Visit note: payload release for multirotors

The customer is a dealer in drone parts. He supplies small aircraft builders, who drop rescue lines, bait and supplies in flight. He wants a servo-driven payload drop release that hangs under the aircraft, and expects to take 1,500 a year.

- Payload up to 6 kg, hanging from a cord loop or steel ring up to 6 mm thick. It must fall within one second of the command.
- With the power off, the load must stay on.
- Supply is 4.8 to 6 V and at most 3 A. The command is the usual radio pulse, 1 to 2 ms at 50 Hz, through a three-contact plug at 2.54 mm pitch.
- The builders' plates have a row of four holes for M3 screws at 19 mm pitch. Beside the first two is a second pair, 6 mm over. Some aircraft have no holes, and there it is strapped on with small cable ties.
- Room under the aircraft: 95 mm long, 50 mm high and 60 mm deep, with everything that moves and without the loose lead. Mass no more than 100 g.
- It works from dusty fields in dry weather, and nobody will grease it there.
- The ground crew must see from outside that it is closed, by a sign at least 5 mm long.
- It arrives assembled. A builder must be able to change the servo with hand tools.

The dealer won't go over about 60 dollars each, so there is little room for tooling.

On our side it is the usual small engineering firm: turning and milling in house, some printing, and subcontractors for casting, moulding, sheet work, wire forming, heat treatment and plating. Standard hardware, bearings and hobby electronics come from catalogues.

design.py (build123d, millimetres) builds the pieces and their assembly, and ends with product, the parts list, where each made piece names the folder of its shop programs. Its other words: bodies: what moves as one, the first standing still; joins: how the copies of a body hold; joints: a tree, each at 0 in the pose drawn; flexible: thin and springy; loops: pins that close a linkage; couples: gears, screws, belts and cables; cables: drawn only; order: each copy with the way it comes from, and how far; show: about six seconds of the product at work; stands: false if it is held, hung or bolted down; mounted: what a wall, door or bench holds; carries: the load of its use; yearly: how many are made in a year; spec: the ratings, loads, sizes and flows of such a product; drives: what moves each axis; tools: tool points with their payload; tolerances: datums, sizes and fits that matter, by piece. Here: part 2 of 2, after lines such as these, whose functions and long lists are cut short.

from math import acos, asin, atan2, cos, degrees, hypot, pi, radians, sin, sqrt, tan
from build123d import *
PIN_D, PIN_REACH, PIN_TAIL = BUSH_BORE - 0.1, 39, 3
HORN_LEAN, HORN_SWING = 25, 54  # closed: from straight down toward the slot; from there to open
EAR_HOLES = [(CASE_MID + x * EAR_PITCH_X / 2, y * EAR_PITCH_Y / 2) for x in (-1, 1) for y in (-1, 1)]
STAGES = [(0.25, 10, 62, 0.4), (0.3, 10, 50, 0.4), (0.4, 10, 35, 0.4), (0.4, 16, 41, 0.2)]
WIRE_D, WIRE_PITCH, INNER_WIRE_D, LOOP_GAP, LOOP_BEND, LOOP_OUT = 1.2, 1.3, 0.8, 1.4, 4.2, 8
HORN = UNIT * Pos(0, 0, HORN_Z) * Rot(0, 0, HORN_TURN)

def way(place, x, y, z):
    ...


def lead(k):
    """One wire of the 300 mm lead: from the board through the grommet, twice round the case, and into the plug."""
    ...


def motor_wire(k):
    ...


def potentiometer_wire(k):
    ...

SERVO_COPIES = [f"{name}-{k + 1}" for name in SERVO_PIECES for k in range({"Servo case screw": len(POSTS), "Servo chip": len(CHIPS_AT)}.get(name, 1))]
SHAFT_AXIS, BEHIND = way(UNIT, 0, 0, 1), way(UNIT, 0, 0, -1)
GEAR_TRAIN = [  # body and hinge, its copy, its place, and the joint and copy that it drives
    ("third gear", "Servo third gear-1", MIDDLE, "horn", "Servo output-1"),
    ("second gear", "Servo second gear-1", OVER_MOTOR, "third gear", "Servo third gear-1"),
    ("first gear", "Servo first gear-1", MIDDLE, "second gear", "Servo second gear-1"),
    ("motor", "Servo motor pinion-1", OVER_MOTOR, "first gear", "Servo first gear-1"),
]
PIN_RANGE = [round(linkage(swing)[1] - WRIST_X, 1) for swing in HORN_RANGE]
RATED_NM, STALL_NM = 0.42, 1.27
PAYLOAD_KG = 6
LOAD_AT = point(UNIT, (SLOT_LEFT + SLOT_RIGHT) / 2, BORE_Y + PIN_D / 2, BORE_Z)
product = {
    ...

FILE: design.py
    "couples": [
        {"follows": name, "drive": driven, "ratio": -wheel_teeth / pinion_teeth, "between": [copy, mate]}
        for (name, copy, _, driven, mate), (_, pinion_teeth, wheel_teeth, _) in zip(GEAR_TRAIN, reversed(STAGES))
    ],
    # The pin runs dry; both eyes of the link have a film of lithium grease. Carrying asks no torque; a drop takes under a second.
    "drives": [{"joint": "horn", "by": ["Servo case-1", "Servo output-1"], "rated": RATED_NM, "peak": STALL_NM, "speed": 350, "brake": False}],
    "tools": [{"on": "Release pin-1", "at": LOAD_AT, "payload_kg": PAYLOAD_KG}],
    # Supply: one rail, 4.8 to 6 V from the aircraft's current-limited regulator; 0.12 A running free, 2.5 A stalled, within the plug's 3 A.
    # Lead: brown ground, red plus, orange signal (1 to 2 ms at 50 Hz), from the plug to the servo's board.
    # Motor: two wires from the board's H-bridge. Potentiometer: three wires to the board's controller.
    # There is no brake and no stop button; the radio's failsafe holds the pin closed.
    # The lead is wound round the servo as it is delivered; in use it is unwound, and runs to the aircraft's receiver
    "cables": [
        *[{"d": WIRE_D, "finish": colour, "through": lead(k)} for k, colour in ((-1, "#5a3220 plastic"), (0, "#c0281e plastic"), (1, "#f08a30 plastic"))],
        *[{"d": INNER_WIRE_D, "finish": "red plastic", "through": motor_wire(k)} for k in (-1, 1)],
        *[{"d": INNER_WIRE_D, "finish": "white plastic", "through": potentiometer_wire(k)} for k in (-1, 0, 1)],
    ],
    "order": [
        {"put": ["Frame-1"]},
        # The bushes go in on a stepped mandrel, which keeps the jaw's in line until it has set; an anvil in the load slot backs jaw and guide block, and stops the short ones flush
        {"put": ["Slot bush-2"], "from": [1, 0, 0], "travel": 20},
        {"put": ["Guide bush-1"], "from": [1, 0, 0], "travel": 15},
        {"put": ["Slot bush-1"], "from": [-1, 0, 0], "travel": 10},
        {"group": "slider", "steps": [
            {"put": ["Release pin-1"]},
            {"put": ["Link-1"], "from": [1, 0, 0], "travel": 10},
            {"put": ["Wrist pin-1"], "from": SHAFT_AXIS, "travel": 8},
        ]},
        # The pivot screw stands on its driver, and pilots the spacer into the link's eye and the horn onto the spacer
        {"group": "linkage", "steps": [
            {"put": ["Pivot screw-1"]},
            {"put": ["@slider"], "from": SHAFT_AXIS, "travel": 22},
            {"put": ["Spacer-1"], "from": SHAFT_AXIS, "travel": 22},
            {"put": ["Horn-1"], "from": SHAFT_AXIS, "travel": 16},
            {"put": ["Lock nut-1"], "from": SHAFT_AXIS, "travel": 12},
        ]},
        {"put": ["@linkage"], "from": [1, 0, 0], "travel": 45},
        # The horn is held closed, and the servo, powered at 1.2 ms, enters it on the nearest tooth
        {"put": SERVO_COPIES, "from": BEHIND, "travel": 35},
        {"put": [f"Servo screw-{k + 1}" for k in range(len(EAR_HOLES))], "from": BEHIND, "travel": 35},
        {"put": ["Centre screw-1"], "from": SHAFT_AXIS, "travel": 10},
        {"put": ["Clamp screw-1", "Clamp screw-2"], "from": way(HORN, 0, 1, 0), "travel": 60},
    ],
    "show": [
        {"move": {"horn": HORN_SWING}, "seconds": 1.5},  # open for the load's loop
        {"move": {"horn": 0}, "seconds": 1.5},  # close
        {"move": {"horn": 0}, "seconds": 0.8},  # carry
        {"move": {"horn": HORN_SWING}, "seconds": 0.7},  # drop
        {"move": {"horn": 0}, "seconds": 1.5},
    ],
    "carries": [{"on": ["Release pin-1"], "newtons": 59}],
    "tolerances": {"Release pin": {"features": [{"at": [-PIN_REACH / 2, PIN_D / 2, 0], "size": "h8", "ra": 0.4}]}},  # it runs on the bushes' lining
    "stands": False,
    "mounted": ["Frame-1"],
    "spec": {
        "grams": 85,  # servo 55, mechanism 30
        "size": [82, None, None],
        "mates": [["Frame-1", "M3"]],
        "volts": 6,
        "loads": [{"on": "Release pin-1", "newtons": 59, "way": [0, 0, -1], "at": LOAD_AT}],
        # The most that a drop asks, with a rough cord and worn bushes; the servo gives it for a moment, over its continuous rating and under its peak
        "work": [{"drive": "horn", "by": "motor", "out": "pin", "travel": round(PIN_RANGE[1] - PIN_RANGE[0]), "newtons": 30, "rated": 1000 * RATED_NM}],
    },
}
